**Background**

We build pick-and-place grippers for a large manufacturer of packaged goods and small assemblies. Terms are renewed each year, and stops for cup changes must be short. We need a small bellows vacuum suction cup, as a wearing part that drops straight onto the fittings already in service. The maker is a polymer firm with rubber and thermoplastic moulding, extrusion, die cutting, machining, a toolroom and ovens. Outside suppliers provide metal parts, coatings and laboratory tests.

**Goals**

- Hold 1.6 N straight off a smooth plate at 60 kPa below ambient. This carries 80 g at rest with a factor of two.
- Take up 3 mm of height difference, pressing on the goods with no more than 1 N.
- Seal on faces up to 12 degrees out of square, either way.
- Be changed by hand, without tools, glue or clamps.
- Be easy to spot if a torn piece falls among the goods.

**Constraints**

- Volume: 200,000 a year.
- The cup pushes onto our M5 fitting. Its stem is 2.0 mm in diameter with a 2.4 mm barb, reaches up to 4.5 mm below a flat shoulder on a 7 mm hexagon, and has a 1.2 mm air hole. The cup must not throttle that hole.
- The airtight patch on the goods is 10 mm across. The robot lands within 0.5 mm of its centre.
- Free height below the shoulder: 12 mm at most.
- Width: 9.5 mm at most, open or folded.
- Goods arrive at -20 to 150 °C. They are dry, and are not painted or glued afterwards.

**Design reasoning**

**What 80 g asks of an 8 mm circle**

The goods weigh 0.08 × 9.81 = 0.78 N. Twice that is 1.57 N, so the 1.6 N target leaves almost nothing over. Three cases size the cup: the straight pull at 60 kPa, the 3 mm stroke under a light push, and a face 12 degrees out of square.

The landing patch limits the lip from above. Pressed flat, a lip that slopes at 25 degrees spreads. From a throat radius of 1.6 mm to an edge radius of 4.0 mm it measures 2.4 / cos 25° = 2.65 mm along the slope, so the edge can reach 4.25 mm. With 0.5 mm of landing error that makes 4.75 mm, inside the patch's 5 mm. A 9 mm lip would reach 4.8 + 0.5 = 5.3 mm and hang over the edge.

The pull limits it from below. A full 8 mm circle gives 50.3 mm² × 0.06 MPa = 3.0 N, but a soft lip slides inward under load. I estimate that it lets go at about 1.6 N, or 53% of the ideal. At the same share a 7 mm lip would hold only 0.53 × 38.5 × 0.06 = 1.2 N. The lip is therefore 8.0 mm.

**One fold or two**

The cup has one full fold, between neck and waist, and the lip's own cone below it. A second fold with the same cones and waist would add about 3.65 mm, for a height of 14.15 mm against the 12 mm allowed. Cutting the neck back to the end of the stem would save 1.5 mm and still leave it 0.65 mm over. It would also lean more easily, so one fold and the lip's cone have to give the whole stroke.

The neck's outside meets the upper cone 4.9 mm above the work. Shut, three walls of about 0.5 mm and their bends take 1.6 to 1.7 mm of that, which leaves 3.2 to 3.3 mm. The cones slope at 38 degrees for this reason. At 35 degrees the same ridge and waist would lose 0.3 mm of height, and the stroke, at 2.9 to 3.0 mm, could fall just short.

The ridge is 8.1 mm across, close to the lip's diameter. I expect it to swell to about 8.6 mm when shut, still inside the 9.5 mm limit.

**A wall that folds below 1 N**

Both cones and the waist are 0.5 mm thick. I estimate 0.9 N to close the fold: cones at 35 degrees would take 0.8 N, and these bend further, by tan 38° / tan 35° = 1.12. Bending stiffness goes with the cube of thickness, so a 0.6 mm wall would need about 0.9 × 1.73 = 1.6 N, over the limit, and, with two cones each 0.1 mm thicker, would also take about 0.2 mm off the stroke.

The waist carries the load through the smallest ring, 4.2 mm outside and 3.2 mm inside. Its area is 5.8 mm², so 1.6 N gives at most 0.28 MPa, well below the several MPa at which a silicone breaks. Stiffness sets the wall, not strength.

**A rubber for hot goods**

At 150 °C nitrile hardens and polyurethane softens. Silicone works from about -40 to 200 °C. Its usual drawback, traces that spoil paint and glue, doesn't matter on these goods. I choose a high-tear grade, coloured red right through, so that a torn piece shows.

Hardness is 55 Shore A. A softer lip follows rough faces better but slides inward sooner. At 50 Shore A I estimate a holding force of about 1.54 N, below the target.

**The lip and its sealing face**

The underside slopes at 25 degrees and the back at 28, so the lip thins from about 0.5 mm at the waist to 0.4 mm at the edge. The edge touches first and the root resists being drawn in. I don't go below 0.4 mm, because a thinner edge is not sure to fill in the mould. The edge is rounded at 0.1 mm and first touches the work on a ring 7.6 mm across.

**Holding on to the stem**

The neck is 4.5 mm across with a 1.7 mm bore, a wall of 1.4 mm. The bore stretches by 2.0 / 1.7, or 18%, over the shank, and by 41% over the barb. That grip both holds and seals, and the flat top face sits against the shoulder. A groove inside the neck for the barb would hold harder, but it would put a collar on the mould's core pin, and the thick neck would have to be stripped over it. I estimate about 5 N to pull the cup off a plain bore, three times the holding force.

The bore is 6.0 mm long and the stem at most 4.5 mm. The stem therefore ends at least 1.5 mm above the chamber's roof and 0.97 mm above the blend at the neck's outside root, and doesn't stiffen the fold.

**Air path with the fold shut**

Air enters under the lip, passes the 3.2 mm throat and the chamber, and leaves through the bore. The bore's 1.7 mm is wider than the stem's 1.2 mm hole, so the fitting sets the flow. Its rounded mouth is 2.3 mm across and lies inside the throat's opening, so the waist can close against the roof without covering it. Hose, filter and valves belong to the gripper, and the cup has no cable or sensor.

**Moulding a shape full of undercuts**

I compression mould the cup. If a 50-cavity tool takes five minutes a shot, 200,000 cups are 4,000 shots, or about 330 press hours a year. Liquid silicone injection would be quicker per shot, but would have to feed each cavity of less than 0.2 g. At this volume press time doesn't call for it.

The tool has three layers:

- The top plate forms the neck and upper cone. A plug let into it forms the top face, and the plug's joint vents the cavity. The joint leaves a seam 0.2 mm below the face, with a 0.03 mm step.
- The middle plate is split and draws sideways out of the groove between ridge and lip.
- The bottom plate carries a polished core for the sealing face, throat, chamber and bore.

The round parting lines lie on the ridge and on the lip's outer edge, so no flash crosses the sealing face. The cup comes off the core warm. Its 3.2 mm throat must pass the core's 6.6 mm bulge, a stretch to twice its size, which is why the silicone must resist tearing. The throat's edges are rounded at 0.4 mm, so a tear has no sharp corner to start from. Deflashing and a post-cure follow.

**Fitting and changing**

There is nothing to assemble. The user checks the lip for nicks, wets the stem with alcohol, grips the neck and pushes until the top face meets the shoulder. A test pick on clean glass shows whether the fold closes evenly. The lip wears first, and the whole cup is then replaced.

**Check against the brief**

- **Holding 1.6 N, 80 g at rest with a factor of two:** to be tested. The estimate is 1.6 N, with no margin, and rests on an assumed rubber stiffness. Rubber is usually supplied to ±5 Shore A, and at 50 the estimate falls short, so before release the stiffness must be measured and the hardness held between 55 and about 57, since a harder rubber would take the fold's estimated 0.9 N past 1 N.
- **Stroke of 3 mm below 1 N:** to be tested. I estimate 3.2 to 3.3 mm at 0.9 N. The steep cones leave only 0.1 N below the limit, and the rubber's stretch round the ridge, which the estimate leaves out, may use that up. It must be worked out before release; if the sum passes 1 N, the cones need a wall under 0.5 mm.
- **12 degrees out of square:** to be tested. The lip's edge moves 4.0 × sin 12° = 0.83 mm up or down, which the fold has room for over about the first 2.4 mm of the stroke, but holding force at that angle is unknown.
- **Landing patch:** met on a square face, with 9.5 mm of 10 mm used, lip pressed flat and landing error included. At 12 degrees it is missed: if the cup bends at the chamber's roof, 4.5 mm up, the lip sits to one side and its edge reaches 4.75 + 4.5 × tan 12° = 5.7 mm from the patch's centre. How far it shifts in use is to be tested. A smaller lip would lose the pull, so I ask the buyer: can the patch be 11.5 mm across on goods that lie this far out of square?
- **Height:** met, 10.5 mm.
- **Width:** met when open, 8.1 mm. The 8.6 mm when shut is to be tested.
- **Stem and air hole:** met in size. Pull-off force is to be tested.
- **Change by hand:** no tools, glue or clamps are needed at the estimated 5 N; to be tested with the pull-off force.
- **-20 to 150 °C:** met by the silicone's range. The holding force at both ends is to be tested, since the rubber's stiffness changes with temperature.
- **Easy to spot:** met among goods that are not red themselves; the cup is red throughout. I ask the buyer whether any goods are red, as those need a cup of another colour.
- **200,000 a year:** met on the press hours above.

Four weak spots remain. If the robot accelerates upward at 1 g, the factor of two holds only for 40 g. Sideways, the cup holds about half as much as straight down. Both stay open until the buyer states the robot's accelerations: at 1 g upward, 80 g needs 1.57 N of the estimated 1.6 N, so the load or the acceleration may have to come down. With 80 g hanging, the fold may not close fully, so the full stroke under vacuum is for light goods. The thin lip that seals well is also the part that wears out.

The model below is drawn for the 10 mm patch. I won't release the cup until the buyer has agreed to the larger one.

design.py (build123d, millimetres) builds the pieces and their assembly, and ends with product, the parts list, where each made piece names the folder of its shop programs. Its other words: bodies: what moves as one, the first standing still; joints: a tree, each at 0 in the pose drawn; springs: their two ends; order: each copy with the way it comes from, and how far; show: about six seconds of the product at work; stands: false if it is held, hung or bolted down; mounted: what a wall, door or bench holds; part_of: the larger machine; limbs: a latch, tab or flap that bends as part of its piece; carries: the load of its use; yearly: how many are made in a year; spec: the ratings, loads, sizes and flows of such a product; tools: tool points with their payload.

FILE: design.py
"""Bellows suction cup B8: one silicone moulding with 1.5 folds, pushed over the stem of a vacuum fitting."""
from math import cos, radians, sin, tan

from build123d import *

# Neck
HEIGHT = 10.5
NECK_D = 4.5
BORE_D = 1.7            # stretches by 18% over the 2 mm barbed stem of the host's M5 cup fitting
TOP_EDGE_R = 0.1
SEAM_Z = HEIGHT - 0.2   # the mould's seam round the neck
SEAM_STEP = 0.03        # the band above it stands proud by so much
ROOT_R = 0.3            # blend from the neck into the upper cone

# Bellows; slopes are in degrees from the horizontal
RIDGE_D = 8.1
RIDGE_Z = 3.35
RIDGE_R = 0.25
FOLD_SLOPE = 38         # at 35 the stroke could fall just short
WAIST_D = 4.2
WAIST_R = 0.15
WALL = 0.5              # both cones and the waist
CHAMBER_R = 0.15        # inside of the fold
THROAT_R = 0.4
ROOF_Z = 4.5            # the neck's underside, where the bore opens into the chamber
ROOF_R = 0.3

# Lip
LIP_D = 8.0
LIP_SLOPE = 28
LIP_EDGE = 0.4          # square to the lip's back; a thinner edge doesn't fill
LIP_EDGE_R = 0.1
SEAL_SLOPE = 25         # smooth sealing face: the lip thins toward its edge

# Ratings
SHORE_A = 55            # a softer lip slides inward and lets go under the holding force
STROKE = 3.0            # of the lip toward the neck, just before the three cones lie on each other; about 0.9 N
TILT = 12               # degrees each way
VACUUM_BAR = 0.6        # below the air outside
HOLDING_FORCE = 1.6     # N, straight off a smooth plate at that vacuum
PAYLOAD_KG = 0.08       # half the holding force: the rest is room for speeding up


def cone(point, slope, offset):
    """A cone's line in the half section, as (z on the axis, rise for each mm outward); it passes offset above the point."""
    rise = tan(radians(slope))
    return point[1] - rise * point[0] + offset / cos(radians(slope)), rise


def at_radius(line, r):
    return r, line[0] + line[1] * r


def at_height(line, z):
    return (z - line[0]) / line[1], z


def crossing(a, b):
    return at_radius(a, (b[0] - a[0]) / (a[1] - b[1]))


# Centres of the round edges, as (r, z)
EDGE_LAND = LIP_EDGE - 2 * LIP_EDGE_R
RIDGE = (RIDGE_D / 2 - RIDGE_R, RIDGE_Z)
LIP_RIM = (LIP_D / 2 - LIP_EDGE_R, LIP_EDGE_R + EDGE_LAND * cos(radians(LIP_SLOPE)))
LIP_FOOT = (LIP_RIM[0] - EDGE_LAND * sin(radians(LIP_SLOPE)), LIP_EDGE_R)

# The conical faces
UPPER_OUTSIDE = cone(RIDGE, -FOLD_SLOPE, RIDGE_R)
UPPER_INSIDE = cone(RIDGE, -FOLD_SLOPE, RIDGE_R - WALL)
LOWER_OUTSIDE = cone(RIDGE, FOLD_SLOPE, -RIDGE_R)
LOWER_INSIDE = cone(RIDGE, FOLD_SLOPE, WALL - RIDGE_R)
LIP_BACK = cone(LIP_RIM, -LIP_SLOPE, LIP_EDGE_R)
EDGE_FACE = cone(LIP_RIM, 90 - LIP_SLOPE, -LIP_EDGE_R)
SEAL_FACE = cone(LIP_FOOT, -SEAL_SLOPE, -LIP_EDGE_R)

# The rings at which the cup bends
NECK_ROOT = at_radius(UPPER_OUTSIDE, NECK_D / 2)
WAIST_TOP = at_radius(LOWER_OUTSIDE, WAIST_D / 2)
WAIST_FOOT = at_radius(LIP_BACK, WAIST_D / 2)
THROAT_D = WAIST_D - 2 * WALL


def make_suction_cup():
    corners = [  # the half section, up the outside and down the inside, each corner with its radius
        (crossing(SEAL_FACE, EDGE_FACE), LIP_EDGE_R),
        (crossing(EDGE_FACE, LIP_BACK), LIP_EDGE_R),
        (WAIST_FOOT, WAIST_R),
        (WAIST_TOP, WAIST_R),
        (crossing(LOWER_OUTSIDE, UPPER_OUTSIDE), RIDGE_R),
        (NECK_ROOT, ROOT_R),
        ((NECK_D / 2, SEAM_Z), 0),
        ((NECK_D / 2 + SEAM_STEP, SEAM_Z), 0),
        ((NECK_D / 2 + SEAM_STEP, HEIGHT), TOP_EDGE_R),
        ((BORE_D / 2, HEIGHT), 0),
        ((BORE_D / 2, ROOF_Z), ROOF_R),
        (at_height(UPPER_INSIDE, ROOF_Z), ROOF_R),
        (crossing(UPPER_INSIDE, LOWER_INSIDE), CHAMBER_R),
        (at_radius(LOWER_INSIDE, THROAT_D / 2), THROAT_R),
        (at_radius(SEAL_FACE, THROAT_D / 2), THROAT_R),
    ]
    with BuildPart() as cup:
        with BuildSketch(Plane.XZ) as section:
            Polygon(*(point for point, _ in corners), align=None)
            for point, radius in corners:
                if radius:
                    fillet(section.vertices().sort_by_distance((*point, 0))[0], radius)
        revolve(axis=Axis.Z)
    return cup.part


if __name__ == "__main__":
    cup = make_suction_cup()
    assembly = Compound(children=[
        Location((0, 0, 0)) * cup,  # Suction cup-1
    ])

# At work the lip's rim and the neck keep their shape. All that lies between them is the bellows, and folds:
# the lip's cone, the waist, the lower cone, the ridge and the upper cone.
CUP, RIM, NECK = "Suction cup-1", "Suction cup-stroke", "Suction cup-tilt"
BELLOWS_FOOT = [0, 0, round(LIP_RIM[1], 1)]
BELLOWS_HEAD = [0, 0, ROOF_Z]
SHUT = 1
STROKE_ARC_R = round(STROKE / radians(SHUT))

product = {
    "name": "Bellows suction cup B8",
    "yearly": 200000,
    "pieces": {"Suction cup": {"folder": "suction_cup", "material": "silicone", "finish": "#ee1408 silicone"}},  # red right through
    "bodies": {"cup": [CUP]},
    # No motor, cable or board: the host's vacuum shuts the fold, and the rubber opens it again.
    "joints": [],
    # The bellows is the spring, moulded in one with the rim at its foot and the neck at its head; free as drawn.
    # The stroke squeezes it from 4.2 to 1.2 mm: lip and both cones flatten, and the ridge comes from 3.35 to 1.2 mm over the work.
    "springs": [{"copy": CUP, "from": [RIM, BELLOWS_FOOT], "to": [NECK, BELLOWS_HEAD]}],
    "limbs": [
        # Stroke: the neck stays on its stem, and the rim rises with the work and takes the foot of the bellows along
        {"name": RIM, "of": CUP, "box": [[-RIDGE_D, -RIDGE_D, -1], [RIDGE_D, RIDGE_D, BELLOWS_FOOT[2]]],
         "at": [0, -STROKE_ARC_R, STROKE / 2], "axis": [1, 0, 0], "range": [0, SHUT]},
        {"name": NECK, "of": CUP, "box": [[-RIDGE_D, -RIDGE_D, BELLOWS_HEAD[2]], [RIDGE_D, RIDGE_D, HEIGHT + 1]],
         "at": BELLOWS_HEAD, "axis": [0, 1, 0], "range": [-TILT, TILT]},
    ],
    "tools": [{"on": CUP, "at": [0, 0, 0], "payload_kg": PAYLOAD_KG}],
    "carries": [{"on": [CUP], "newtons": HOLDING_FORCE}],   # the work hangs under the lip by air pressure
    "stands": False,        # in use it hangs on the host's fitting
    "mounted": [CUP],       # only the neck is held, by its bore on the stem
    "part_of": "vacuum gripper of a pick-and-place robot",
    "order": [{"put": [CUP]}],
    "show": [
        {"move": {NECK: TILT}, "seconds": 1.2},     # the holder stands off square, and the lip stays flat on the work
        {"move": {NECK: -TILT}, "seconds": 1.2},
        {"move": {NECK: 0}, "seconds": 0.6},
        {"move": {RIM: SHUT}, "seconds": 1.2},      # vacuum on: the bellows folds shut and lifts light work
        {"move": {RIM: SHUT}, "seconds": 0.8},      # the work is held
        {"move": {RIM: 0}, "seconds": 1.0},         # vented: the rubber springs back
    ],
    "spec": {
        "size": [RIDGE_D, RIDGE_D, HEIGHT],
        "grams": 0.16,
        "flows": [{"of": "air", "bar": -VACUUM_BAR, "in": [0, 0, LIP_EDGE], "out": [0, 0, HEIGHT - WALL], "bore": 1.2}],  # no narrower than the stem's air hole
    },
}
